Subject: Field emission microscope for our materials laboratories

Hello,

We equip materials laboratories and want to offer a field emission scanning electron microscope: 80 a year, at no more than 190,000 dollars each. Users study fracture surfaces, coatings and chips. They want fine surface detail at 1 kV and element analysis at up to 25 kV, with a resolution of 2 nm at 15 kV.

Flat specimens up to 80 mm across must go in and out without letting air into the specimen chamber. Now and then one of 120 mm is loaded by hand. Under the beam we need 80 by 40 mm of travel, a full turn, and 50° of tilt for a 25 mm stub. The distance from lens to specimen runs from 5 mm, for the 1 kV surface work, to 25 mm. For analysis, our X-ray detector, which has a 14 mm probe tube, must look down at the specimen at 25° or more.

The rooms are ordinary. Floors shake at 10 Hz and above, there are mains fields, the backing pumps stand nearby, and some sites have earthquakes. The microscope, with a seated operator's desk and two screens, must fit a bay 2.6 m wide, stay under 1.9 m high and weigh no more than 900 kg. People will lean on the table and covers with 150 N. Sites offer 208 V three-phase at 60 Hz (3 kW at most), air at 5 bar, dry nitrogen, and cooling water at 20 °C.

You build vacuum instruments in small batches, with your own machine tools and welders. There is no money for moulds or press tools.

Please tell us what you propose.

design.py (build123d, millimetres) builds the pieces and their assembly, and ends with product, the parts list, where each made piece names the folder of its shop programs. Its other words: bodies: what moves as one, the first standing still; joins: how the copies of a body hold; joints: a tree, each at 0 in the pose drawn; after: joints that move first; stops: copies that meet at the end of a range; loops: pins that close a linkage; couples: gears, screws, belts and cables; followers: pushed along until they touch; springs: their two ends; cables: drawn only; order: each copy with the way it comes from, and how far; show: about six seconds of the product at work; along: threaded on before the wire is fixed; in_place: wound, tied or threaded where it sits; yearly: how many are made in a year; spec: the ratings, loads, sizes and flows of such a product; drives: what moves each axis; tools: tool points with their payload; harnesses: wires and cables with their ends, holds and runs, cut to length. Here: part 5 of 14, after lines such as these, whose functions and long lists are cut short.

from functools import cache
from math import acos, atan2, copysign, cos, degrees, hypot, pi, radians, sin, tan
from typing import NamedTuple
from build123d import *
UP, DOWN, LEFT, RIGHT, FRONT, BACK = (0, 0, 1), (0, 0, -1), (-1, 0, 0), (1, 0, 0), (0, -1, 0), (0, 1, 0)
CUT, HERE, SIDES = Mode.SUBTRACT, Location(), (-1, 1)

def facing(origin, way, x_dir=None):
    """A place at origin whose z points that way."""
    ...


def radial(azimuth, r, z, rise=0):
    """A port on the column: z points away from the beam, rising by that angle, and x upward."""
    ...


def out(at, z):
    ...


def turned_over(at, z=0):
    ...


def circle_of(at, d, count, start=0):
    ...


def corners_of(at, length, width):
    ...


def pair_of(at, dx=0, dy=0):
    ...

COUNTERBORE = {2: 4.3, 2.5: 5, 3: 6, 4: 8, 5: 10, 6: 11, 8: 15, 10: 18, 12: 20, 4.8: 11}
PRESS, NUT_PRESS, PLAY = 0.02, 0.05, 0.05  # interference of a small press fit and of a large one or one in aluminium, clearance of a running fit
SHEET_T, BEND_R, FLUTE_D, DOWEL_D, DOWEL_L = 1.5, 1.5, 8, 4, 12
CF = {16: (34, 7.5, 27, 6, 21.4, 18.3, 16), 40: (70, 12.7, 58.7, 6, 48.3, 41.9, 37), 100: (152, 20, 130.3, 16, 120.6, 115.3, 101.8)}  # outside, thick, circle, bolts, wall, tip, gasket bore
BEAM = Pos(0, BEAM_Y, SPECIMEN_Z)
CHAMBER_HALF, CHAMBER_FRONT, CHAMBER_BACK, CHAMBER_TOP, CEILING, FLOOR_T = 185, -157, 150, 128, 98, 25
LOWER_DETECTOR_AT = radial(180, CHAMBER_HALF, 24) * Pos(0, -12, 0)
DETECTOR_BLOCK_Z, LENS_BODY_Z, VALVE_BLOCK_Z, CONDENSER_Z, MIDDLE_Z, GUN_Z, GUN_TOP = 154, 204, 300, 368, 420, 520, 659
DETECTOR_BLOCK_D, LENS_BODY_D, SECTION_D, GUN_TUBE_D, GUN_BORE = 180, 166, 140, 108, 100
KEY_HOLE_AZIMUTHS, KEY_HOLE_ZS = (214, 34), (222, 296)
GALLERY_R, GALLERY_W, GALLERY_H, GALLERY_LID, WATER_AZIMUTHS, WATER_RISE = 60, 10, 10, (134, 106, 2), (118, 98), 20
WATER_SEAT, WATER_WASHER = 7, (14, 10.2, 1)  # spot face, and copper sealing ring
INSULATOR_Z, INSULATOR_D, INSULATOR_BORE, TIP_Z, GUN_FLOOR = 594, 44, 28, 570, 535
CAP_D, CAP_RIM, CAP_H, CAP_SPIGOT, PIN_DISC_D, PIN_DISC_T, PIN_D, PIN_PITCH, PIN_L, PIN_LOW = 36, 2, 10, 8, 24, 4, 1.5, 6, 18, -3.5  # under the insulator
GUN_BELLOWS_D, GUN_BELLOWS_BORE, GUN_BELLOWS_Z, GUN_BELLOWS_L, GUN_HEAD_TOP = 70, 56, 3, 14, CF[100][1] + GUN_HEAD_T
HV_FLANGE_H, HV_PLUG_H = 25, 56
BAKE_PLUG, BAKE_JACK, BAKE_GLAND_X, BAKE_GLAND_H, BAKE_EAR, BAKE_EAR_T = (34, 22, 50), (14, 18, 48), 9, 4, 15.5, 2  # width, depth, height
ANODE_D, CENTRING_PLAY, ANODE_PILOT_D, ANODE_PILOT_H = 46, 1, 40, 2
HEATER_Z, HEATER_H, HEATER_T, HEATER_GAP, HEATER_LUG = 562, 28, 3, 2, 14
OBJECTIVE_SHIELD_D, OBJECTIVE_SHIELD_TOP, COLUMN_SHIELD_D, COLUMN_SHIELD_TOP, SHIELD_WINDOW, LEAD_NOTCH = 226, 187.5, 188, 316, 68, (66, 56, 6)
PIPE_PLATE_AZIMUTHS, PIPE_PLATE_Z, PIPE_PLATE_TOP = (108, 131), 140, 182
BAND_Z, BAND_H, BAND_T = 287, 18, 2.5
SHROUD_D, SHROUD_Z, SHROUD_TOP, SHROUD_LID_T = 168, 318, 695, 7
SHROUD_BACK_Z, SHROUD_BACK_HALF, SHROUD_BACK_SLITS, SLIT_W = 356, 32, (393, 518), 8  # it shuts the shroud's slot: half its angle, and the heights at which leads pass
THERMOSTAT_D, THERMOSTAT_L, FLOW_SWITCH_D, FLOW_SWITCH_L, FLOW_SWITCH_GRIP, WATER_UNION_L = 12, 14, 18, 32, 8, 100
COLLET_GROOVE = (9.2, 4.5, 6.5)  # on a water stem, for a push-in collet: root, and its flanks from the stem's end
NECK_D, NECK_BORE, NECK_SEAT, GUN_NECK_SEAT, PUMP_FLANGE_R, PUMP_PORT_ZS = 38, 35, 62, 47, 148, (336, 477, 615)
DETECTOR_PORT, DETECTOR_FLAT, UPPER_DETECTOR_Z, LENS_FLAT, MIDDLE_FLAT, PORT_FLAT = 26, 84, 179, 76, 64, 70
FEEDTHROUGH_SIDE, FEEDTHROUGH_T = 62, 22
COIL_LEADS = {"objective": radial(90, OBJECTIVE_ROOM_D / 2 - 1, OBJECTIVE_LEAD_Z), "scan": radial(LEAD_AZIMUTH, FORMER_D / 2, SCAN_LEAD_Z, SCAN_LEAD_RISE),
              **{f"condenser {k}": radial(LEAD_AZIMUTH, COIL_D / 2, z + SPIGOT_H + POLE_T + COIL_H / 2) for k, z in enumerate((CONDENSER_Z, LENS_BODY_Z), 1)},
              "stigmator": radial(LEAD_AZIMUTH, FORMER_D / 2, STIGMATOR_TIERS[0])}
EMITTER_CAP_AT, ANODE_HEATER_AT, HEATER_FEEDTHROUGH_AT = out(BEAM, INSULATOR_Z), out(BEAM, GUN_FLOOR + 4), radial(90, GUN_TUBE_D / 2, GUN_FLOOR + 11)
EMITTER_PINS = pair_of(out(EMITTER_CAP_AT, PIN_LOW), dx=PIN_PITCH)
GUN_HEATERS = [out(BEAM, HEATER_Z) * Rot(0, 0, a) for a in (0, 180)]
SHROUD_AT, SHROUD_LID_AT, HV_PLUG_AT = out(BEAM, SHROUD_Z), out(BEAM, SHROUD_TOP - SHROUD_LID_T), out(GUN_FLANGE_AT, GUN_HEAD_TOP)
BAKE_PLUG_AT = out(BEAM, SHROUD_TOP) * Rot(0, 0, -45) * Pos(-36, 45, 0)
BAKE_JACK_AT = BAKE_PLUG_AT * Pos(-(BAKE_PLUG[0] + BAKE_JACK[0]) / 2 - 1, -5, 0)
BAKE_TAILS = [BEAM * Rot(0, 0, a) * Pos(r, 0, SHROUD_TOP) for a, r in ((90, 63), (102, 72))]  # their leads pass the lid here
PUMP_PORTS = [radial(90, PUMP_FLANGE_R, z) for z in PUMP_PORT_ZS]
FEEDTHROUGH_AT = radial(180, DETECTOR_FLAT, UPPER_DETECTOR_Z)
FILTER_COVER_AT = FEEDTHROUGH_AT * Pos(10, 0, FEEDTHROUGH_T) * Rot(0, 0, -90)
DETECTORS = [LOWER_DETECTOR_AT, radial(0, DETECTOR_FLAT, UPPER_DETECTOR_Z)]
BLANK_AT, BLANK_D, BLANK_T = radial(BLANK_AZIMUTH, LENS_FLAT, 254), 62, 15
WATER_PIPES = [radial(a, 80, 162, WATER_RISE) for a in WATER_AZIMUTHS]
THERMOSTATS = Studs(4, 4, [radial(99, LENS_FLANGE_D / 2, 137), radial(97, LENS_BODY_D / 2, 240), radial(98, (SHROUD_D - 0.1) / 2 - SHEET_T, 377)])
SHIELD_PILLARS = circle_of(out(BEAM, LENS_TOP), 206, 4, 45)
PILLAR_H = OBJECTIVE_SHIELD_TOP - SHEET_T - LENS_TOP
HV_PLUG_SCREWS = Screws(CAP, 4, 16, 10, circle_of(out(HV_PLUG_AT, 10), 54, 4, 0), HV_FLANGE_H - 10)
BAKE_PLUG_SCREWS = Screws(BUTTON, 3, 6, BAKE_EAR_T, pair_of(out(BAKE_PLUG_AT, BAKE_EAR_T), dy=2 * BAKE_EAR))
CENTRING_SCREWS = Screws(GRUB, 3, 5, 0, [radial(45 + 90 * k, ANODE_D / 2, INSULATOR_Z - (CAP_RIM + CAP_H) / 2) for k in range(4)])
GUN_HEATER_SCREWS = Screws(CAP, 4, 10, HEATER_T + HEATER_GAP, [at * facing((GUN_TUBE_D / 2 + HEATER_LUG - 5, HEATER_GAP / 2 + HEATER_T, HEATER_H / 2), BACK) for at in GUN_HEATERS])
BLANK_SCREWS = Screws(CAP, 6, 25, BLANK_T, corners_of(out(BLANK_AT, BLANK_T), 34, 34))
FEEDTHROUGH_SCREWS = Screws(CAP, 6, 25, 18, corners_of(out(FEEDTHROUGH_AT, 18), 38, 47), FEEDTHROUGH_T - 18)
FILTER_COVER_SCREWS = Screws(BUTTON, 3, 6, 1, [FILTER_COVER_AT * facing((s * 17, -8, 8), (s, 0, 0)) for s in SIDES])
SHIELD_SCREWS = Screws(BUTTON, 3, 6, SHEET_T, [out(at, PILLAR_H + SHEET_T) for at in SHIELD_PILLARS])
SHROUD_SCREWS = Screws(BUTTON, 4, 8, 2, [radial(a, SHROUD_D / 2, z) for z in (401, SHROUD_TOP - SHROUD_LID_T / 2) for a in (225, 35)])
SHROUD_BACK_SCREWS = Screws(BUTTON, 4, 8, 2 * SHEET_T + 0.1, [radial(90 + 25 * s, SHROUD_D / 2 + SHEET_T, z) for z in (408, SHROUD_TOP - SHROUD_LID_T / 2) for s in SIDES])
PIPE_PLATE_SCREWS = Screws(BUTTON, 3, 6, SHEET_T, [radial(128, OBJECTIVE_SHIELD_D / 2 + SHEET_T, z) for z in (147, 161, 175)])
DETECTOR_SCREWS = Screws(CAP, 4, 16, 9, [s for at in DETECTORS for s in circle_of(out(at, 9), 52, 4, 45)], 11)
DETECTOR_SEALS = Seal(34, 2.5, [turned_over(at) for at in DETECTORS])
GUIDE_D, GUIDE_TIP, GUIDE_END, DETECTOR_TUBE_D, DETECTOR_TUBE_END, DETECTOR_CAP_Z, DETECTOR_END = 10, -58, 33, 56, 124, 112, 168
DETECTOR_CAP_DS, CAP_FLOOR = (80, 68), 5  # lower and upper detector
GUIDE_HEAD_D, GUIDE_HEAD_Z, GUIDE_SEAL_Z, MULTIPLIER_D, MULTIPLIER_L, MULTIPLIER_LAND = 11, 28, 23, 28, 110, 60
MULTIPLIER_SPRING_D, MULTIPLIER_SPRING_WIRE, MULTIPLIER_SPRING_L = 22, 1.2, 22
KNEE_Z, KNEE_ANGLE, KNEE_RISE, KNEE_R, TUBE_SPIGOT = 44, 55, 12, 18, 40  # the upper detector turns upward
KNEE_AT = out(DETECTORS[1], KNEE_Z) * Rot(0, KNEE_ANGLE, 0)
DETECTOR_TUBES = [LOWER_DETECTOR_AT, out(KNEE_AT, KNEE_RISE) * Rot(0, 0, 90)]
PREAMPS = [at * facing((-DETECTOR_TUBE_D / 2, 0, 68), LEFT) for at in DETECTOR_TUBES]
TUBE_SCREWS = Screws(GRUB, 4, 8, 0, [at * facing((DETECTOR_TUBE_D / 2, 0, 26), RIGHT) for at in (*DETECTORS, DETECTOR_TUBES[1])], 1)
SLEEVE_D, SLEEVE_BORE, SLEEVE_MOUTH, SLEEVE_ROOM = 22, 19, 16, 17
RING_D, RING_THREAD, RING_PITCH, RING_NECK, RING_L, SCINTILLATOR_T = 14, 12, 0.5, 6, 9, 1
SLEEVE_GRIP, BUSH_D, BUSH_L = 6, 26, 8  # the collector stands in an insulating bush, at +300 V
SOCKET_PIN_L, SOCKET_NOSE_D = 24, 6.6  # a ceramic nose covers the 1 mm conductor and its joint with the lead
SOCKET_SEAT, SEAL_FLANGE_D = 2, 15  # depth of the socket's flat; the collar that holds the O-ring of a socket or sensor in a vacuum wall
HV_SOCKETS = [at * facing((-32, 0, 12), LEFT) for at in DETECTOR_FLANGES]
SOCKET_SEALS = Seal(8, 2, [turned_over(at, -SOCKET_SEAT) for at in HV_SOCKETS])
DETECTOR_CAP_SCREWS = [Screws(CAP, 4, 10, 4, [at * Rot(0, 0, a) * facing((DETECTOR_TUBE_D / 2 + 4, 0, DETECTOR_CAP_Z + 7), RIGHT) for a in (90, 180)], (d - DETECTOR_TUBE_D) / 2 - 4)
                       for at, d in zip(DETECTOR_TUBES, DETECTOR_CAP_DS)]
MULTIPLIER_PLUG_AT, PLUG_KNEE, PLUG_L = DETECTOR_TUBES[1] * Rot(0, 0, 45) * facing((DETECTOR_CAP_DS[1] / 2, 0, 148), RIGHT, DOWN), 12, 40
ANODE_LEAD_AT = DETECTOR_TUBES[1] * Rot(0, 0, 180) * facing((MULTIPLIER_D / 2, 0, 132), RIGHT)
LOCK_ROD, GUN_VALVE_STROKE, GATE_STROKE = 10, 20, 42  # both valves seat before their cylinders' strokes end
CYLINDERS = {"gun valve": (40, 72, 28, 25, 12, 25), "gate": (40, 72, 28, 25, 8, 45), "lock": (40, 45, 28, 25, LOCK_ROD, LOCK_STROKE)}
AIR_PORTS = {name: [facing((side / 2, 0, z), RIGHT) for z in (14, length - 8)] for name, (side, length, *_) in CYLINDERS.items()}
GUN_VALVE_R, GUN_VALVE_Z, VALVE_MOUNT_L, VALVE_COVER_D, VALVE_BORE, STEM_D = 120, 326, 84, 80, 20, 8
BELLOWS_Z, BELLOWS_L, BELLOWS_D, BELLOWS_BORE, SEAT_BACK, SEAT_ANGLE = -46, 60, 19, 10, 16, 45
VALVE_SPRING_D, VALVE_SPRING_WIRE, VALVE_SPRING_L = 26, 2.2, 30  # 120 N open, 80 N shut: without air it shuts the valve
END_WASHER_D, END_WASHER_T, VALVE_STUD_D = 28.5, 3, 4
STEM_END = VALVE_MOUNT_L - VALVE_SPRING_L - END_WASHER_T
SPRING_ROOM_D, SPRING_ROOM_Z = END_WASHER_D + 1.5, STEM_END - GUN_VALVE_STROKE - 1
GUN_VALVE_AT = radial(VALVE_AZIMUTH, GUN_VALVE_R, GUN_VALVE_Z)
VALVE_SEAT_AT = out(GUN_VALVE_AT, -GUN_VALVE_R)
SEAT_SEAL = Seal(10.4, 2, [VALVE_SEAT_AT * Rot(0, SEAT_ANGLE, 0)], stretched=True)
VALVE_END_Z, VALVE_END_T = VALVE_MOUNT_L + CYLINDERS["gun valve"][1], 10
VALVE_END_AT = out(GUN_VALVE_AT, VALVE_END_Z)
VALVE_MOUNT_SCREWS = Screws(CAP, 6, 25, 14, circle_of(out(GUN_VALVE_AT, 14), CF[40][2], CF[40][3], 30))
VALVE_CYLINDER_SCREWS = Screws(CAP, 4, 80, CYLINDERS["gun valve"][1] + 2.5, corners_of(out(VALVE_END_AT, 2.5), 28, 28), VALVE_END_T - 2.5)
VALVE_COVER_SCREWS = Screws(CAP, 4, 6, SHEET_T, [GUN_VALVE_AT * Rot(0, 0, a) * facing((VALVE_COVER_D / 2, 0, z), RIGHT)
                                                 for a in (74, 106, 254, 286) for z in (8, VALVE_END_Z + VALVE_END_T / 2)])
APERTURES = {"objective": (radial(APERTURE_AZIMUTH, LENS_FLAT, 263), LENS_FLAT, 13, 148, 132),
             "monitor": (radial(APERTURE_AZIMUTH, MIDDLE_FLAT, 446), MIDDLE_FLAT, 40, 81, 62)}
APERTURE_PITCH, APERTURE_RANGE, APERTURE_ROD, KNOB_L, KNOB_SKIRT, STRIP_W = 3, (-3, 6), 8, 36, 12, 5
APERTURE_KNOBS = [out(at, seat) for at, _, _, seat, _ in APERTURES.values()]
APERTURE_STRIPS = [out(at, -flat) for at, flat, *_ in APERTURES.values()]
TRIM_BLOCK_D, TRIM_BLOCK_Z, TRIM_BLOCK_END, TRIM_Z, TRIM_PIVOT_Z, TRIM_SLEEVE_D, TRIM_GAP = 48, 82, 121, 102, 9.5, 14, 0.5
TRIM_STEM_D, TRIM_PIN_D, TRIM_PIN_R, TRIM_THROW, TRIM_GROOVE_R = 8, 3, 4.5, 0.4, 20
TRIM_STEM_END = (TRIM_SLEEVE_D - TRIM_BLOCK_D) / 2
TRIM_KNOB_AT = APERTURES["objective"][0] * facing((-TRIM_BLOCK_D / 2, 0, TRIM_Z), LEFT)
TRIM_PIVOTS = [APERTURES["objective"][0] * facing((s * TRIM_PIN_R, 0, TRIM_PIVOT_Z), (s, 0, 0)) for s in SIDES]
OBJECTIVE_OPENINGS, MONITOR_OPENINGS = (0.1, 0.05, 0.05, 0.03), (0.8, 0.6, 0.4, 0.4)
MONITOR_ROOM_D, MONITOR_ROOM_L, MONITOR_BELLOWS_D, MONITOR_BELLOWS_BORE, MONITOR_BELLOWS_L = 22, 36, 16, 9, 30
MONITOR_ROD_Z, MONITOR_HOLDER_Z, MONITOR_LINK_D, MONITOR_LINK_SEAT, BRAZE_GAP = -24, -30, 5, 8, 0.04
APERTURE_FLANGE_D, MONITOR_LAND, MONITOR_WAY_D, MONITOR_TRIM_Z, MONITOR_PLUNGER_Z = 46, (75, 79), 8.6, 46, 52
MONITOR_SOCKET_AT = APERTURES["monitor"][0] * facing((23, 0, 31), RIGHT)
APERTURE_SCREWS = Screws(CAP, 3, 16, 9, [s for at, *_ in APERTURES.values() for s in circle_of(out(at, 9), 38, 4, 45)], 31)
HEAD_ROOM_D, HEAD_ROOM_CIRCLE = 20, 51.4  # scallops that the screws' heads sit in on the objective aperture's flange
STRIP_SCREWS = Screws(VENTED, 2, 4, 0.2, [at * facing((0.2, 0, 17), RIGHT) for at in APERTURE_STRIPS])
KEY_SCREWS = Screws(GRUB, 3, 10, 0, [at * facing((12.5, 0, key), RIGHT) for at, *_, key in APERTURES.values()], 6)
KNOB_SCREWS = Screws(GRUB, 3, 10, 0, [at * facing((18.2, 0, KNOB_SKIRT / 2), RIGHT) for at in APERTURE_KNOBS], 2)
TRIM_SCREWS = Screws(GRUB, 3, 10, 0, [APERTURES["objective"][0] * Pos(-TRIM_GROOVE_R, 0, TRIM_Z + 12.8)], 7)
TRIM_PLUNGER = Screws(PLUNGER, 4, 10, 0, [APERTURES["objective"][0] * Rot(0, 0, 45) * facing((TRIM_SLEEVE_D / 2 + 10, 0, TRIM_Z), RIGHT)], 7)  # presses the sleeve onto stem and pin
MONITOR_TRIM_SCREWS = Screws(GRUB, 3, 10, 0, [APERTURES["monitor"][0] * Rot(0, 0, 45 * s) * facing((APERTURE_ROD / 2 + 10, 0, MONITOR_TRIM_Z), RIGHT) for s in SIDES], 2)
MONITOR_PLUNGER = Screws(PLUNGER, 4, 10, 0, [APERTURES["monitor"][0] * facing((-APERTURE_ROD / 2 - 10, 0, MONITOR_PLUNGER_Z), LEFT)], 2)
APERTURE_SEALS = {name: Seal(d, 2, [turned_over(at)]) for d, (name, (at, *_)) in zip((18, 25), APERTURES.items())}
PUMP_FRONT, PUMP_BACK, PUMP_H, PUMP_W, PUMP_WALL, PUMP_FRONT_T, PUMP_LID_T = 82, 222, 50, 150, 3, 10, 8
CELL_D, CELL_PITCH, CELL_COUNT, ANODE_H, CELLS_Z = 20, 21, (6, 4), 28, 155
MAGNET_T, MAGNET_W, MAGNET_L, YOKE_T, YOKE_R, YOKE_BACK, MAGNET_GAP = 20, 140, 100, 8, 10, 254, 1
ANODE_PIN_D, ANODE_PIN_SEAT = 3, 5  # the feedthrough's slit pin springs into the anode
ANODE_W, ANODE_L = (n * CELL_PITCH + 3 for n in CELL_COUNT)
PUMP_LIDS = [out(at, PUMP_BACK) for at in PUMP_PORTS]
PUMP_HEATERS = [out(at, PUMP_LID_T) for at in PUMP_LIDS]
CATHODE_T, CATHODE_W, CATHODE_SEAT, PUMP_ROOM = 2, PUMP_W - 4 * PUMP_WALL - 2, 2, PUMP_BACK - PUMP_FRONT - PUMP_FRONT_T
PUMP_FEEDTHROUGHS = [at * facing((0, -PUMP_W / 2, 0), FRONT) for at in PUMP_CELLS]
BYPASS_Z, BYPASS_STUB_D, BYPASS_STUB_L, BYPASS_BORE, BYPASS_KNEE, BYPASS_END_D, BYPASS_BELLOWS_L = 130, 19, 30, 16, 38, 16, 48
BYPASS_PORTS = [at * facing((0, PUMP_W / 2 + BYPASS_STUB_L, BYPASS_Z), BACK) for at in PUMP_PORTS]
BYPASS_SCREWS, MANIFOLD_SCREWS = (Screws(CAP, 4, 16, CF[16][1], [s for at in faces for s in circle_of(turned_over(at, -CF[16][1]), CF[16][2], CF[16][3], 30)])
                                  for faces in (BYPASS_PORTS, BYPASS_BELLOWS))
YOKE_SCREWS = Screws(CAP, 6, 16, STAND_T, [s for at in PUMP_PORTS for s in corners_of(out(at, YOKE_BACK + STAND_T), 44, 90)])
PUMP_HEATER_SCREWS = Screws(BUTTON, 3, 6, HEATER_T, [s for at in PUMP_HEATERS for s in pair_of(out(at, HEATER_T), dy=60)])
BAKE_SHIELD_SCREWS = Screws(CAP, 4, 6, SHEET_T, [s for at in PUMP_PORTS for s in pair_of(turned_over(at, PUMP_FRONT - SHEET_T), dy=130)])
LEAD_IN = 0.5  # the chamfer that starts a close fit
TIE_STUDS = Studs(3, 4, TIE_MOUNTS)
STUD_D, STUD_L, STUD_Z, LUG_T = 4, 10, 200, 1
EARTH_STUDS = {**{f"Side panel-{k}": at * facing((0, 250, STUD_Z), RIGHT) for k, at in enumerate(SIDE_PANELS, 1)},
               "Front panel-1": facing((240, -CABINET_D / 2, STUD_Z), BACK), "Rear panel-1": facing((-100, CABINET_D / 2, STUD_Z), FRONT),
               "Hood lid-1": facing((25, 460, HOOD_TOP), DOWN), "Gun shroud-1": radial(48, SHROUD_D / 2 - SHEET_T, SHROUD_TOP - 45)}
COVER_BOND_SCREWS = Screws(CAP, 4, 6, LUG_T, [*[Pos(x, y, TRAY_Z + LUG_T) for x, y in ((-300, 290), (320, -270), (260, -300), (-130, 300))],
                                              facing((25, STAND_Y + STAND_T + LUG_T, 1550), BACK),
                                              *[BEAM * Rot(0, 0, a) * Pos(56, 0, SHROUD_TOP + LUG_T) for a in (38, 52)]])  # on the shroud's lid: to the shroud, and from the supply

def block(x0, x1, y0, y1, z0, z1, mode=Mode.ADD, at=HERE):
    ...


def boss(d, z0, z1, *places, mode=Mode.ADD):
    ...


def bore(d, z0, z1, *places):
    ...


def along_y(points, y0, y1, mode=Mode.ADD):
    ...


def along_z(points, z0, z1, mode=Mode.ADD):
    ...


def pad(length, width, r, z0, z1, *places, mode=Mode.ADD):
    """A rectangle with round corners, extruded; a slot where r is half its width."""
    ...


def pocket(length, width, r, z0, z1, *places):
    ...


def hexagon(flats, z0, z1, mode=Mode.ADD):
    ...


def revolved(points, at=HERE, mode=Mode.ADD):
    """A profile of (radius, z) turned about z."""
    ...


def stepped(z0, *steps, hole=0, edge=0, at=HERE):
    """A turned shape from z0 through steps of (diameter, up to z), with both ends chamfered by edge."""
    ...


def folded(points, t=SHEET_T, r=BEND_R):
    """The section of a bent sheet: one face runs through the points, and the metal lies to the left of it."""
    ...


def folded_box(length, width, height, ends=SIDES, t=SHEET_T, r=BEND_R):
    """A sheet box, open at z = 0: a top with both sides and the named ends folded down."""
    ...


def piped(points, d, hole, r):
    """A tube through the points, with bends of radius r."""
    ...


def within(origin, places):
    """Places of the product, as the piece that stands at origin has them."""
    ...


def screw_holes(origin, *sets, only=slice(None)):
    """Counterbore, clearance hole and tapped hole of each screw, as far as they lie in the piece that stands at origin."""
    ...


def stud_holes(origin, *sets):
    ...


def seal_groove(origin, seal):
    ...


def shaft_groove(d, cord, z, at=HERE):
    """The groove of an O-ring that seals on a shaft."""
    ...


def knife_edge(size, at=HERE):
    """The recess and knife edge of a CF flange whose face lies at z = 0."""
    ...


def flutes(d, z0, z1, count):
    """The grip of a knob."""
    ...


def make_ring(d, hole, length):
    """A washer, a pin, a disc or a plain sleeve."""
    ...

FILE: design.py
def make_first_anode():
    """Four opposed screws centre its hole on the tip."""
    top, r = INSULATOR_Z - CAP_RIM - TIP_Z, (CAP_D + CENTRING_PLAY) / 2
    with BuildPart() as anode:
        revolved([(0.5, -7), (ANODE_D / 2, -7, 5), (ANODE_D / 2, top), (r, top), (r, -5), (0.5, -5)])
        bore(10, -30, 30, facing((0, 0, 5), RIGHT), facing((0, 0, 5), BACK))  # the tip is pumped through these
        screw_holes(out(BEAM, TIP_Z), CENTRING_SCREWS)
    return anode.part


def make_heater_feedthrough():
    with BuildPart() as feedthrough:
        stepped(-5, (11.9, 6), (10, 20), (14, 34), edge=0.5)
        for s in SIDES:  # its two flat conductors lie on the anode heater
            block(-1, 0, s * 1.5, s * 4, -27, -5)
    return feedthrough.part


@cache
def make_gun_heater():
    """One of two half shells."""
    r, y = GUN_TUBE_D / 2, HEATER_GAP / 2
    with BuildPart() as heater:
        boss(GUN_TUBE_D + 2 * HEATER_T, 0, HEATER_H)
        block(-r - HEATER_LUG, r + HEATER_LUG, y, y + HEATER_T, 0, HEATER_H)
        block(-2 * r, 2 * r, -2 * r, y, 0, HEATER_H, CUT)
        bore(GUN_TUBE_D, 0, HEATER_H)
        screw_holes(GUN_HEATERS[0], GUN_HEATER_SCREWS)
    return heater.part


def make_hv_plug():
    """Its greased silicone nose presses on the cap and the pins' insulator, so that no air lies between pins and cap."""
    top = INSULATOR_Z - GUN_TOP - GUN_HEAD_TOP
    with BuildPart() as plug:
        stepped(top + CAP_SPIGOT, (INSULATOR_BORE - 0.4, 0), (66, HV_FLANGE_H), (28, HV_FLANGE_H + 4), (35, HV_FLANGE_H + 17), (31, HV_PLUG_H), edge=1)
        bore(PIN_D, 0, PIN_L + 1, *within(HV_PLUG_AT, EMITTER_PINS))
        screw_holes(HV_PLUG_AT, HV_PLUG_SCREWS)
    return plug.part


@cache
def make_shield_pillar():
    with BuildPart() as pillar:
        hexagon(5.5, 0, PILLAR_H)
        boss(3, -6, 0)
        screw_holes(SHIELD_PILLARS[0], SHIELD_SCREWS)
    return pillar.part


def shield_cup(d, z0, z1, hole, r):
    """A spun cup, with windows for the flanges on the detector block."""
    revolved(folded([(d / 2, z0), (d / 2, z1), (hole / 2, z1)], r=r))
    for at in within(BEAM, [FEEDTHROUGH_AT, DETECTORS[1]]):
        pocket(SHIELD_WINDOW, SHIELD_WINDOW, 3, -5, 40, at)


def make_objective_shield():
    with BuildPart() as shield:
        shield_cup(OBJECTIVE_SHIELD_D, CHAMBER_TOP + 0.5, OBJECTIVE_SHIELD_TOP, DETECTOR_BLOCK_D + 2, 3)
        bore(WATER_WASHER[0] + 2, 10, 50, *within(BEAM, WATER_PIPES))
        pocket(*LEAD_NOTCH, -8, 8, BEAM.inverse() * radial(90, OBJECTIVE_SHIELD_D / 2, CHAMBER_TOP))  # for leads
        screw_holes(BEAM, SHIELD_SCREWS, PIPE_PLATE_SCREWS)
    return shield.part


def make_pipe_plate():
    """It covers the shield's opening for the water inlet."""
    with BuildPart() as plate:
        stepped(PIPE_PLATE_Z, (OBJECTIVE_SHIELD_D + 2 * SHEET_T, PIPE_PLATE_TOP), hole=OBJECTIVE_SHIELD_D)
        along_z([(0, 0), *[(OBJECTIVE_SHIELD_D * cos(radians(a)), OBJECTIVE_SHIELD_D * sin(radians(a))) for a in PIPE_PLATE_AZIMUTHS]], PIPE_PLATE_Z, PIPE_PLATE_TOP, Mode.INTERSECT)
        pocket(32, 15, 7.5, -5, 5, BEAM.inverse() * radial(WATER_AZIMUTHS[0], OBJECTIVE_SHIELD_D / 2, PIPE_PLATE_TOP))
        screw_holes(BEAM, PIPE_PLATE_SCREWS)
    return plate.part


def make_column_shield():
    with BuildPart() as shield:
        shield_cup(COLUMN_SHIELD_D, OBJECTIVE_SHIELD_TOP, COLUMN_SHIELD_TOP, SHROUD_D + 2, 4)
        blank, aperture, valve = within(BEAM, [BLANK_AT, APERTURES["objective"][0], GUN_VALVE_AT])
        bore(BLANK_D + 3, 0, 30, blank)
        bore(48, 0, 30, aperture)
        bore(NECK_D + 3, -45, -15, valve)
        bore(12, 40, 90, *within(BEAM, [COIL_LEADS["condenser 2"], COIL_LEADS["stigmator"]]))
        bore(THERMOSTAT_D + 3, 0, 20, BEAM.inverse() * THERMOSTATS.seats[1])
        bore(10, 0, 10, *within(BEAM, [radial(a, COLUMN_SHIELD_D / 2 - 5, z) for a in KEY_HOLE_AZIMUTHS for z in KEY_HOLE_ZS]))  # a key reaches the screws behind them
    return shield.part


def make_column_band():
    """It covers the shield's upper key holes."""
    with BuildPart() as band:
        stepped(0, (COLUMN_SHIELD_D + 2 * BAND_T, BAND_H), hole=COLUMN_SHIELD_D + 0.1, edge=0.5)
    return band.part


def make_gun_shroud():
    """Rolled, and open at the back where the pump necks pass."""
    height = SHROUD_TOP - SHROUD_Z
    with BuildPart() as shroud:
        stepped(0, (SHROUD_D, height), hole=SHROUD_D - 2 * SHEET_T)
        along_z([(0, 0), (27, 100), (-27, 100)], 0, height, CUT)
        valve, aperture = within(SHROUD_AT, [GUN_VALVE_AT, APERTURES["monitor"][0]])
        pocket(82, 42, 21, -50, -20, valve * Pos(-20, 0, 0))
        bore(49, 0, 30, aperture)
        screw_holes(SHROUD_AT, SHROUD_SCREWS, SHROUD_BACK_SCREWS)
        bore(STUD_D, -1, 2 * SHEET_T, SHROUD_AT.inverse() * EARTH_STUDS["Gun shroud-1"])
    return shroud.part


def make_shroud_back():
    """It keeps fingers from the bake heaters. Its notches slip over the necks and leads from the right."""
    low, high, side = SHROUD_BACK_Z - SHROUD_Z, SHROUD_TOP - SHROUD_Z, 100 * tan(radians(SHROUD_BACK_HALF))
    notches = [*[(z, NECK_D + 2, NECK_D / 2 + 1) for z in PUMP_PORT_ZS[1:]], *[(z, SLIT_W, 12) for z in SHROUD_BACK_SLITS]]
    with BuildPart() as back:
        stepped(low, (SHROUD_D + 2 * SHEET_T, high), hole=SHROUD_D)
        along_z([(0, 0), (side, 100), (-side, 100)], low, high, Mode.INTERSECT)
        for z, width, reach in notches:
            pocket(100, width, width / 2, 0, 100, facing((reach - 50, 0, z - SHROUD_Z), BACK))
        bore(16, 0, 40, *within(SHROUD_AT, [HEATER_FEEDTHROUGH_AT, THERMOSTATS.seats[2]]))
        screw_holes(SHROUD_AT, SHROUD_BACK_SCREWS)
    return back.part


@cache
def make_lens_thermostat():
    with BuildPart() as thermostat:
        stepped(-THERMOSTATS.length, (THERMOSTATS.d, 0), (THERMOSTAT_D, THERMOSTAT_L), edge=0.5)
    return thermostat.part


def make_flow_switch():
    root, near, far = COLLET_GROOVE
    with BuildPart() as switch:
        stepped(-FLOW_SWITCH_GRIP, (FLOW_SWITCH_D, FLOW_SWITCH_L - 8), (12, FLOW_SWITCH_L), hole=6, edge=0.5)
        bore(10, -FLOW_SWITCH_GRIP, 0)
        revolved([(5, -far), (5, -near), (root / 2, -near)])  # the collet's teeth
    return switch.part


def make_shroud_lid():
    with BuildPart() as lid:
        stepped(0, (SHROUD_D - 2 * SHEET_T - 0.1, SHROUD_LID_T), hole=68, edge=0.5)
        bore(7, -SHROUD_LID_T, 0, *within(SHROUD_LID_AT, BAKE_TAILS))
        screw_holes(SHROUD_LID_AT, SHROUD_SCREWS, SHROUD_BACK_SCREWS, COVER_BOND_SCREWS, BAKE_PLUG_SCREWS)
    return lid.part


@cache
def make_heater_socket():
    """A rectangular housing with its plug's hood and locking bail, and the thermocouple's jack joined to its side."""
    (width, depth, height), (jack_w, jack_d, jack_h) = BAKE_PLUG, BAKE_JACK
    jack, x, y = BAKE_PLUG_AT.inverse() * BAKE_JACK_AT, width / 2, depth / 2 - 2
    with BuildPart() as socket:
        pad(12, 2 * BAKE_EAR + 9, 4, 0, BAKE_EAR_T)
        pad(width - 2, depth - 2, 2, 0, height - 12)
        pad(width, depth, 3, height - 12, height)
        boss(12, height, height + BAKE_GLAND_H, Pos(BAKE_GLAND_X, 0))
        along_y([(1 - x, height - 1), (2 - x, height + 12, 4), (8 - x, height + 17, 3), (x - 5, height + 4), (x - 5, height - 1)], -y, 2 - y)
        bore(8, -depth, 0, facing((8 - x, 0, height + 8), BACK))
        pad(jack_w, jack_d, 2, 0, jack_h, jack)
        block(0, jack_w, -2, 6, 0, jack_h - 14, at=jack)
        for z in (12, 35):
            stepped(0, (6, 1.5), hole=2.5, edge=0.3, at=jack * facing((0, 0.5 - jack_d / 2, z), FRONT))
        for tail, length in zip(within(BAKE_PLUG_AT, BAKE_TAILS), (14, 12)):
            boss(6, -length, 0, tail)
        screw_holes(BAKE_PLUG_AT, BAKE_PLUG_SCREWS)
    return socket.part


def make_column_blank():
    with BuildPart() as blank:
        stepped(0, (BLANK_D, BLANK_T), edge=1)
        screw_holes(BLANK_AT, BLANK_SCREWS)
    return blank.part


def make_filter_flange():
    """It carries the leads of the crossed-field filter."""
    with BuildPart() as flange:
        pad(FEEDTHROUGH_SIDE, FEEDTHROUGH_SIDE, 8, 0, FEEDTHROUGH_T)
        pad(22, 32, 2, FEEDTHROUGH_T, FEEDTHROUGH_T + 13)
        bore(12, 0, FEEDTHROUGH_T + 13)
        screw_holes(FEEDTHROUGH_AT, FEEDTHROUGH_SCREWS, FILTER_COVER_SCREWS)
        stud_holes(FEEDTHROUGH_AT, TIE_STUDS)
    return flange.part


def make_filter_feedthrough():
    with BuildPart() as feedthrough:
        stepped(14 - DETECTOR_FLAT, (3, 0), (12, FEEDTHROUGH_T + 13), (14, FEEDTHROUGH_T + 16), (8, FEEDTHROUGH_T + 26))
    return feedthrough.part


def make_filter_electrode():
    with BuildPart() as electrode:
        stepped(0, (10, 2), (6, 10), edge=0.3)
        bore(3.05, 4, 10)
    return electrode.part


def make_filter_cover():
    with BuildPart() as cover:
        folded_box(34, 42, 38, ends=(1,), t=1, r=1)  # the cables leave by its open end
        screw_holes(FILTER_COVER_AT, FILTER_COVER_SCREWS)
    return cover.part


@cache
def make_union(length):
    with BuildPart() as union:
        stepped(0, (10, length))
        hexagon(17, length - 30, length - 10)
        bore(6, 0, length)
    return union.part


@cache
def make_water_union():
    (d, _, t), (root, near, far) = WATER_WASHER, COLLET_GROOVE
    with BuildPart() as union:
        add(make_union(WATER_UNION_L))
        stepped(WATER_SEAT + t, (d, WATER_SEAT + t + 5), hole=6)
        with BuildSketch(Plane.XY.offset(WATER_UNION_L - far)):
            Circle(d / 2)
            Circle(root / 2, mode=Mode.SUBTRACT)
        extrude(amount=far - near, mode=Mode.SUBTRACT)
    return union.part


# ---- Secondary electron detectors
@cache
def make_detector_flange():
    socket = LOWER_DETECTOR_AT.inverse() * HV_SOCKETS[0]
    with BuildPart() as flange:
        stepped(0, (64, 20), (TUBE_SPIGOT - PLAY, 32), hole=GUIDE_D + 0.1, edge=1)
        bore(BUSH_D, 0, BUSH_L)
        bore(SLEEVE_BORE, BUSH_L, SLEEVE_ROOM)
        bore(GUIDE_HEAD_D + 0.2, GUIDE_HEAD_Z, GUIDE_END)
        shaft_groove(GUIDE_D, 2, GUIDE_SEAL_Z)
        block(-DETECTOR_TUBE_D, DETECTOR_TUBE_D, -DETECTOR_TUBE_D, DETECTOR_TUBE_D, -SOCKET_SEAT, 1, CUT, socket)
        bore(8, -13, 1, socket)
        bore(SOCKET_NOSE_D + 0.2, -SOCKET_PIN_L, -13, socket)
        seal_groove(LOWER_DETECTOR_AT, DETECTOR_SEALS)
        screw_holes(LOWER_DETECTOR_AT, DETECTOR_SCREWS)
    return flange.part


@cache
def make_light_guide():
    with BuildPart() as guide:
        stepped(GUIDE_TIP, (GUIDE_D, GUIDE_HEAD_Z), (GUIDE_HEAD_D, GUIDE_END))
    return guide.part


@cache
def make_collector_sleeve():
    with BuildPart() as sleeve:
        stepped(GUIDE_TIP - 8, (SLEEVE_D + NUT_PRESS, SLEEVE_GRIP), hole=SLEEVE_MOUTH, edge=0.5)
        bore(SLEEVE_BORE, GUIDE_TIP - 6, SLEEVE_GRIP)
    return sleeve.part


@cache
def make_collector_bush():
    with BuildPart() as bush:
        stepped(0, (BUSH_D + NUT_PRESS, BUSH_L), hole=SLEEVE_BORE, edge=0.3)
        bore(SLEEVE_D, 0, SLEEVE_GRIP)
    return bush.part


@cache
def make_scintillator_ring():
    """A threaded ferrule on the guide's tip, which takes the 10 kV lead."""
    with BuildPart() as ring:
        stepped(1, (RING_THREAD, RING_NECK), (RING_D, RING_L), hole=GUIDE_D + 0.1, edge=0.3)
    return ring.part

@cache
def make_scintillator_cap():
    """Its lip holds the scintillator on the guide and brings 10 kV to its coat."""
    with BuildPart() as cap:
        stepped(-SCINTILLATOR_T - 1, (RING_D, RING_NECK - 1.5), hole=GUIDE_D - 1.5, edge=0.3)
        bore(RING_THREAD - RING_PITCH, -SCINTILLATOR_T, 0)
        bore(RING_THREAD, 0, RING_NECK)
    return cap.part


@cache
def make_detector_tube():
    with BuildPart() as tube:
        stepped(20, (DETECTOR_TUBE_D, DETECTOR_TUBE_END), hole=MULTIPLIER_D + 0.4, edge=0.5)
        bore(38, MULTIPLIER_LAND, DETECTOR_TUBE_END)
        bore(TUBE_SPIGOT, 20, 33)
        bore(10, -12, 1, *within(LOWER_DETECTOR_AT, PREAMPS[:1]))
        screw_holes(LOWER_DETECTOR_AT, TUBE_SCREWS, DETECTOR_CAP_SCREWS[0])
    return tube.part


def make_detector_elbow():
    """A block with a socket for the flange and a slanted spigot for the tube."""
    knee, half = DETECTORS[1].inverse() * KNEE_AT, 24
    mitre, end = half * tan(radians(KNEE_ANGLE / 2)), KNEE_RISE + 20
    outer, inner = ((knee * Pos(s * half, 0, end)).position for s in SIDES)
    with BuildPart() as elbow:
        along_y([(half, 20), (-half, 20), (-half, KNEE_Z + mitre, 30), (outer.X, outer.Z), (inner.X, inner.Z), (half, KNEE_Z - mitre, 7)], -half, half)
        stepped(end - 1, (TUBE_SPIGOT - PLAY, end + 12), edge=1, at=knee)
        bore(TUBE_SPIGOT, 20, 33)
        bore(28, 20, KNEE_Z + 8)
        bore(34, -8, end + 12, knee)  # it is threaded off over the light bend
        room = COUNTERBORE[DETECTOR_SCREWS.d]
        for seat in within(DETECTORS[1], DETECTOR_SCREWS.seats[4:]):  # with the tube off, the flange's screws come out here
            bore(room, 0, 2 * KNEE_Z, seat)
            if seat.position.X < 0:
                block(-half, 0, -room / 2, room / 2, 0, 2 * KNEE_Z, CUT, Pos(seat.position))
        screw_holes(DETECTORS[1], TUBE_SCREWS, only=slice(1, 2))
    return elbow.part


def light_way():
    return [(0, 0, GUIDE_END), (0, 0, KNEE_Z), (DETECTORS[1].inverse() * out(DETECTOR_TUBES[1], GUIDE_END)).position]


def make_light_bend():
    with BuildPart() as bend:
        piped(light_way(), GUIDE_HEAD_D, 0, KNEE_R)
    return bend.part


def detector_cap(k):
    r, seat, floor = DETECTOR_CAP_DS[k] / 2, (DETECTOR_TUBE_D + 0.2) / 2, DETECTOR_END - CAP_FLOOR
    revolved([(seat, DETECTOR_CAP_Z + LEAD_IN), (seat + LEAD_IN, DETECTOR_CAP_Z), (r, DETECTOR_CAP_Z, 2), (r, DETECTOR_END, 5), (0, DETECTOR_END), (0, floor),
              (seat - 2, floor), (seat - 2, DETECTOR_TUBE_END), (seat, DETECTOR_TUBE_END)])
    bore(MULTIPLIER_SPRING_D + 1, floor, GUIDE_END + MULTIPLIER_L + MULTIPLIER_SPRING_L)
    screw_holes(DETECTOR_TUBES[k], DETECTOR_CAP_SCREWS[k])


def make_detector_cap():
    with BuildPart() as cap:
        detector_cap(0)
    return cap.part


def make_upper_detector_cap():
    plug, lead = within(DETECTOR_TUBES[1], [MULTIPLIER_PLUG_AT, ANODE_LEAD_AT])
    with BuildPart() as cap:
        detector_cap(1)
        bore(10, -12, 1, plug)
        bore(7, 0, DETECTOR_CAP_DS[1], lead)
    return cap.part


def make_multiplier_plug():
    """A bulkhead socket with its angled plug, which points down the tube."""
    with BuildPart() as plug:
        stepped(-8, (10, 0), (13, PLUG_KNEE), edge=0.5)
        hexagon(16, 0, 3)
        pad(15, 15, 2, PLUG_KNEE - 7, PLUG_KNEE + 8)
        stepped(0, (11, 14), (14, 26), (8, PLUG_L), edge=0.5, at=facing((0, 0, PLUG_KNEE), RIGHT))
    return plug.part


def make_multiplier_spring():
    return make_ring(MULTIPLIER_SPRING_D, MULTIPLIER_SPRING_D - 2 * MULTIPLIER_SPRING_WIRE, MULTIPLIER_SPRING_L)


def make_preamplifier():
    with BuildPart() as amplifier:
        stepped(-8, (10, 0), (20, 8), (46, 82), edge=1)
    return amplifier.part


def make_scintillator_socket():
    with BuildPart() as socket:
        stepped(-SOCKET_PIN_L, (SOCKET_NOSE_D, -10), (8, -SOCKET_SEAT), (SEAL_FLANGE_D, 22), (20, 36), (12, 54), (20, 110), edge=1)
        seal_groove(HV_SOCKETS[0], SOCKET_SEALS)
    return socket.part


def make_scintillator_feedthrough():
    with BuildPart() as feedthrough:
        stepped(-SOCKET_PIN_L, (SOCKET_NOSE_D, -10), (8, -SOCKET_SEAT), (SEAL_FLANGE_D, 1), edge=0.5)
        seal_groove(HV_SOCKETS[0], SOCKET_SEALS)
    return feedthrough.part


# ---- Air cylinders and gun valve
def make_cylinder_case(name):
    """The rod leaves toward -z; it stands drawn in, but for the gate's."""
    side, length, square, piston, rod, stroke = CYLINDERS[name]
    with BuildPart() as case:
        pad(side, side, 4, 0, length)
        bore(rod + PLAY, 0, 12)
        bore(piston, 12, 22 + stroke)
        bore(4.5, 0, length, *corners_of(HERE, square, square))
        bore(5, -5, 0, *AIR_PORTS[name])
    return case.part


def make_cylinder_rod(name, reach, stud=0, stud_d=5):
    _, _, _, piston, rod, stroke = CYLINDERS[name]
    z = 12 + ((stroke - GATE_STROKE) / 2 if name == "gate" else stroke)
    with BuildPart() as ram:
        stepped(-reach, (rod, z), (piston - PLAY, z + 10))
        if stud:
            boss(stud_d, -reach - stud, -reach)
    return ram.part


def make_valve_mount():
    with BuildPart() as mount:
        stepped(0, (VALVE_COVER_D - 2 * SHEET_T, 14), (48, VALVE_MOUNT_L), hole=STEM_D + 0.1, edge=0.5)
        knife_edge(40, turned_over(HERE))
        bore(24, 0, BELLOWS_Z + BELLOWS_L)
        bore(SPRING_ROOM_D, SPRING_ROOM_Z, VALVE_MOUNT_L)
        screw_holes(GUN_VALVE_AT, VALVE_MOUNT_SCREWS, VALVE_CYLINDER_SCREWS, VALVE_COVER_SCREWS)
    return mount.part


def make_valve_seat():
    """The beam passes through the O-ring in its slanted face."""
    with BuildPart() as seat:
        stepped(-SEAT_BACK, (VALVE_BORE - PLAY, VALVE_BORE / 2 - 1), edge=0.5)
        block(-20, 20, -20, 20, 0, 20, CUT, Rot(0, SEAT_ANGLE, 0))
        bore(3, -VALVE_BORE, VALVE_BORE, facing((0, 0, 0), RIGHT))
        seal_groove(VALVE_SEAT_AT, SEAT_SEAL)
    return seat.part


def make_valve_stem():
    """Its slanted head shuts on the seat; the bellows keeps it from turning. Bronze runs dry in the stainless block without galling."""
    end, face = STEM_END, GUN_VALVE_STROKE - GUN_VALVE_R
    with BuildPart() as stem:
        stepped(face + 1 - VALVE_BORE / 2, (VALVE_BORE - 2 * PLAY, face + 30), (STEM_D, BELLOWS_Z - 3), (BELLOWS_D, BELLOWS_Z), (STEM_D, end), edge=0.5)
        block(-20, 20, -20, 20, -20, 0, CUT, Pos(0, 0, face) * Rot(0, SEAT_ANGLE, 0))
        block(-20, 20, VALVE_BORE / 2 - 1, 20, -GUN_VALVE_R, face + 31, CUT)  # the bellows' room is pumped along this flat
        bore(VALVE_STUD_D, end - 11, end)
    return stem.part


def make_valve_bellows():
    with BuildPart() as bellows:
        stepped(0, (BELLOWS_D, BELLOWS_L), hole=BELLOWS_BORE)
    return bellows.part


def make_valve_spring():
    with BuildPart() as spring:
        stepped(0, (VALVE_SPRING_D, VALVE_SPRING_L), hole=VALVE_SPRING_D - 2 * VALVE_SPRING_WIRE)
    return spring.part


def make_valve_end_disc():
    with BuildPart() as disc:
        stepped(0, (VALVE_COVER_D - 2 * SHEET_T, VALVE_END_T), edge=0.5)
        screw_holes(VALVE_END_AT, VALVE_CYLINDER_SCREWS, VALVE_COVER_SCREWS)
    return disc.part


def make_valve_cover():
    """One of two like halves: the air fittings stand in the upper one's slot, the switch's lead leaves by the lower one's."""
    with BuildPart() as cover:
        stepped(1, (VALVE_COVER_D, VALVE_END_Z + VALVE_END_T), hole=VALVE_COVER_D - 2 * SHEET_T)
        block(0.3, -50, -50, 50, 0, 200, CUT)
        screw_holes(GUN_VALVE_AT, VALVE_COVER_SCREWS)
        pocket(16, 70, 5, 30, 45, facing((0, 0, VALVE_MOUNT_L + 39), RIGHT))
    return cover.part


@cache
def make_air_fitting():
    with BuildPart() as fitting:
        stepped(-4, (5, 0), (11, 24), (8, 30), hole=2.5)
    return fitting.part


# ---- Aperture drives
def aperture_flange(name, hole, *steps):
    at, _, flange, _, _ = APERTURES[name]
    stepped(0, (APERTURE_FLANGE_D - PLAY, flange), *steps, hole=hole, edge=0.5)
    seal_groove(at, APERTURE_SEALS[name])
    screw_holes(at, APERTURE_SCREWS)


def knob_journal(name, d):
    """The steps up to the knob's seat, and the journal with the groove for its set screw."""
    seat = APERTURES[name][3]
    return (d, seat), (20 - PLAY, seat + 4.4), (16, seat + 7.6), (20 - PLAY, seat + KNOB_SKIRT - 0.5)


def make_objective_aperture_body():
    at = APERTURES["objective"][0]
    with BuildPart() as body:
        aperture_flange("objective", TRIM_SLEEVE_D + 0.2, (30, TRIM_BLOCK_Z), (TRIM_BLOCK_D, TRIM_BLOCK_END))
        bore(HEAD_ROOM_D, APERTURE_SCREWS.grip, APERTURES["objective"][2], *circle_of(HERE, HEAD_ROOM_CIRCLE, 4, 45))
        bore(TRIM_SLEEVE_D + 4 * TRIM_GAP, 2 * TRIM_PIVOT_Z, TRIM_BLOCK_END)
        shaft_groove(TRIM_SLEEVE_D, 2, 5)
        bore(DOWEL_D, 0, TRIM_BLOCK_D / 2, *within(at, TRIM_PIVOTS))
        bore(TRIM_STEM_D, -TRIM_BLOCK_D / 2, 1, at.inverse() * TRIM_KNOB_AT)
        screw_holes(at, TRIM_SCREWS, TRIM_PLUNGER)
    return body.part


def make_aperture_sleeve():
    at = APERTURES["objective"][0]
    with BuildPart() as sleeve:
        stepped(TRIM_GAP, (TRIM_SLEEVE_D, TRIM_BLOCK_END + TRIM_GAP), *knob_journal("objective", 34), hole=APERTURE_ROD, edge=0.5)
        shaft_groove(APERTURE_ROD, 2, 5)
        bore(DOWEL_D + PLAY, -TRIM_PIN_R, TRIM_SLEEVE_D, *within(at, TRIM_PIVOTS))
        pocket(TRIM_PIN_D, 2 * TRIM_PIN_D, TRIM_PIN_D / 2, APERTURE_ROD / 2 - 1, TRIM_SLEEVE_D, facing((0, 0, TRIM_Z), LEFT))
        screw_holes(at, KEY_SCREWS)
    return sleeve.part


def make_monitor_aperture_body():
    at = APERTURES["monitor"][0]
    with BuildPart() as body:
        aperture_flange("monitor", APERTURE_ROD, *knob_journal("monitor", 31))
        bore(MONITOR_ROOM_D, 0, MONITOR_ROOM_L)
        bore(MONITOR_WAY_D, 0, MONITOR_LAND[0])
        bore(MONITOR_WAY_D, MONITOR_LAND[1], APERTURES["monitor"][3] + KNOB_SKIRT)
        bore(8, -14, 1, at.inverse() * MONITOR_SOCKET_AT)
        screw_holes(at, KEY_SCREWS, MONITOR_TRIM_SCREWS, MONITOR_PLUNGER)
    return body.part


def aperture_rod(name, start, *steps):
    _, _, _, seat, key = APERTURES[name]
    stepped(start, *steps, (APERTURE_ROD - PLAY, seat + 2), (4.6, seat + 4), (6, seat + 26), edge=0.5)
    pocket(3.1, APERTURE_RANGE[1] - APERTURE_RANGE[0] + 3, 1.55, 2.3, 5, facing((0, 0, key - sum(APERTURE_RANGE) / 2), RIGHT))  # keyway: its ends are the stops


def strip_seat(name):
    """A channel whose walls keep the strip in line with its rod."""
    at, flat, *_ = APERTURES[name]
    pocket(STRIP_W, 14, 1.5, 0, APERTURE_ROD, facing((0, 0, 16 - flat), RIGHT))
    screw_holes(at, STRIP_SCREWS)


def make_objective_aperture_rod():
    with BuildPart() as rod:
        aperture_rod("objective", 12 - LENS_FLAT)
        strip_seat("objective")
    return rod.part


def make_monitor_aperture_rod():
    """The bellows is brazed to its collar."""
    collar = MONITOR_ROOM_L - MONITOR_BELLOWS_L
    with BuildPart() as rod:
        aperture_rod("monitor", MONITOR_ROD_Z, (APERTURE_ROD - PLAY, collar - 3), (MONITOR_BELLOWS_D, collar))
        bore(MONITOR_LINK_D, MONITOR_ROD_Z, MONITOR_ROD_Z + MONITOR_LINK_SEAT)
    return rod.part


def make_monitor_insulator():
    with BuildPart() as link:
        stepped(MONITOR_HOLDER_Z - MONITOR_LINK_SEAT, (MONITOR_LINK_D - BRAZE_GAP, MONITOR_ROD_Z + MONITOR_LINK_SEAT), edge=0.3)
    return link.part


def make_monitor_strip_holder():
    with BuildPart() as holder:
        stepped(12 - MIDDLE_FLAT, (APERTURE_ROD - PLAY, MONITOR_HOLDER_Z), edge=0.5)
        bore(MONITOR_LINK_D, MONITOR_HOLDER_Z - MONITOR_LINK_SEAT, MONITOR_HOLDER_Z)
        strip_seat("monitor")
    return holder.part


def make_monitor_bellows():
    with BuildPart() as bellows:
        stepped(0, (MONITOR_BELLOWS_D, MONITOR_BELLOWS_L), hole=MONITOR_BELLOWS_BORE)
    return bellows.part


def make_monitor_feedthrough():
    with BuildPart() as feedthrough:
        stepped(-8, (7.9, 0), (12, 4), (8, 12), edge=0.5)
    return feedthrough.part


def pierced_strip(openings):
    block(0, 0.2, (PLAY - STRIP_W) / 2, (STRIP_W - PLAY) / 2, -9, 21)
    for k, d in enumerate(openings, -2):
        bore(d, 0, 0.2, facing((0, 0, k * APERTURE_PITCH), RIGHT))
    screw_holes(APERTURE_STRIPS[0], STRIP_SCREWS)


def make_monitor_strip():
    with BuildPart() as strip:
        pierced_strip(MONITOR_OPENINGS)
    return strip.part


@cache
def make_aperture_strip():
    with BuildPart() as strip:
        pierced_strip(OBJECTIVE_OPENINGS)
    return strip.part


@cache
def make_aperture_knob():
    with BuildPart() as knob:
        stepped(0, (38, 14), (40, 30), (34, KNOB_L), edge=1)
        flutes(40, 14, 30, 18)
        bore(20, 0, KNOB_SKIRT)
        bore(6, KNOB_SKIRT, KNOB_L)
        screw_holes(APERTURE_KNOBS[0], KNOB_SCREWS)
    return knob.part


def make_trim_knob():
    """Its eccentric pin runs in the sleeve's slot. The throw lies inside the stem's friction circle, so the setting stays."""
    groove = TRIM_GROOVE_R - TRIM_BLOCK_D / 2
    with BuildPart() as knob:
        stepped(TRIM_STEM_END, (TRIM_STEM_D - PLAY, groove - 1.6), (5.2, groove + 1.6), (TRIM_STEM_D - PLAY, 1), (30, 13))
        chamfer(knob.edges().group_by(Axis.Z)[-1], 0.5)
        boss(TRIM_PIN_D - PLAY, TRIM_PIN_R - TRIM_BLOCK_D / 2, TRIM_STEM_END, Pos(0, TRIM_THROW))
        flutes(30, 1, 13, 14)
    return knob.part


def make_monitor_amplifier():
    with BuildPart() as amplifier:
        boss(14, 0, 26)
        bore(8, 0, 10)
        block(-16, 16, -9, 36, 26, 55)
    return amplifier.part


# ---- Ion pumps and their stand
def cathode_slots(z0, z1):
    """They hold the cathodes' ends against the body's walls."""
    with BuildSketch(Plane.XY.offset(z0)) as slots, Locations(*pair_of(HERE, dx=PUMP_H - 2 * PUMP_WALL - CATHODE_T)):
        SlotCenterToCenter(CATHODE_W - 0.8, CATHODE_T + 0.4, rotation=90)
    extrude(slots.sketch, z1 - z0, mode=CUT)


@cache
def make_pump_front():
    with BuildPart() as front:
        pad(PUMP_H, PUMP_W, 2 * PUMP_WALL, PUMP_FRONT, PUMP_FRONT + PUMP_FRONT_T)
        bore(NECK_D + 0.1, PUMP_FRONT, PUMP_FLANGE_R - NECK_SEAT)
        bore(NECK_BORE, PUMP_FRONT, PUMP_FRONT + PUMP_FRONT_T)
        cathode_slots(PUMP_FRONT + PUMP_FRONT_T - CATHODE_SEAT, PUMP_FRONT + PUMP_FRONT_T)
        screw_holes(PUMP_PORTS[0], BAKE_SHIELD_SCREWS)
    return front.part


@cache
def make_pump_body():
    with BuildPart() as body:
        pad(PUMP_H, PUMP_W, 2 * PUMP_WALL, PUMP_FRONT + PUMP_FRONT_T, PUMP_BACK)
        pocket(PUMP_H - 2 * PUMP_WALL, PUMP_W - 2 * PUMP_WALL, PUMP_WALL, PUMP_FRONT, PUMP_BACK)
        bore(12, -PUMP_WALL, 0, PUMP_PORTS[0].inverse() * PUMP_FEEDTHROUGHS[0])
        bore(BYPASS_STUB_D + 0.1, -BYPASS_STUB_L - PUMP_WALL, 0, PUMP_PORTS[0].inverse() * BYPASS_PORTS[0])
    return body.part


@cache
def make_pump_lid():
    with BuildPart() as lid:
        pad(PUMP_H, PUMP_W, 2 * PUMP_WALL, 0, PUMP_LID_T)
        cathode_slots(0, CATHODE_SEAT)
        screw_holes(PUMP_LIDS[0], PUMP_HEATER_SCREWS)
    return lid.part


@cache
def make_pump_heater():
    with BuildPart() as heater:
        pad(PUMP_H - 10, MAGNET_W, 3, 0, HEATER_T)
        for s in SIDES:  # terminals, thermostat and thermal fuse
            block(-12, 12, s * (MAGNET_W / 2 - 16), s * MAGNET_W / 2, HEATER_T, 11)
        screw_holes(PUMP_HEATERS[0], PUMP_HEATER_SCREWS)
    return heater.part


@cache
def make_pump_cathode():
    with BuildPart() as cathode:
        pad(CATHODE_W, PUMP_ROOM + 2 * CATHODE_SEAT - 0.4, 0.5, 0, CATHODE_T)
    return cathode.part


@cache
def make_pump_anode():
    with BuildPart() as anode:
        with BuildSketch(Plane.YZ):
            RectangleRounded(ANODE_W, ANODE_L, 11)
            with GridLocations(CELL_PITCH, CELL_PITCH, *CELL_COUNT):
                Circle(CELL_D / 2, mode=CUT)
        extrude(amount=ANODE_H / 2, both=True)
        bore(ANODE_PIN_D, -ANODE_PIN_SEAT - 1, 0, facing((0, -ANODE_W / 2, 0), FRONT))
    return anode.part


@cache
def make_pump_feedthrough():
    with BuildPart() as feedthrough:
        stepped((ANODE_W - PUMP_W) / 2 - ANODE_PIN_SEAT, (ANODE_PIN_D + NUT_PRESS, -PUMP_WALL), (11.9, 0), (16, 20), (22, 55), edge=LEAD_IN)
    return feedthrough.part


@cache
def make_pump_magnet():
    with BuildPart() as magnet:
        pad(MAGNET_W, MAGNET_L, 2, 0, MAGNET_T)
    return magnet.part


@cache
def make_pump_yoke():
    x, front = PUMP_H / 2 + MAGNET_GAP + MAGNET_T + YOKE_T, CELLS_Z - MAGNET_L / 2
    with BuildPart() as yoke:
        along_y(folded([(x, front), (x, YOKE_BACK), (-x, YOKE_BACK), (-x, front)], YOKE_T, YOKE_R), -MAGNET_W / 2, MAGNET_W / 2)
        screw_holes(PUMP_PORTS[0], YOKE_SCREWS)
    return yoke.part


@cache
def make_bypass_stub():
    """It ends in a CF16 flange at z = 0."""
    with BuildPart() as stub:
        stepped(-BYPASS_STUB_L - PUMP_WALL, (BYPASS_STUB_D, -CF[16][1]), (CF[16][0], 0), hole=BYPASS_BORE, edge=0.3)
        knife_edge(16)
        screw_holes(BYPASS_PORTS[0], BYPASS_SCREWS)
    return stub.part
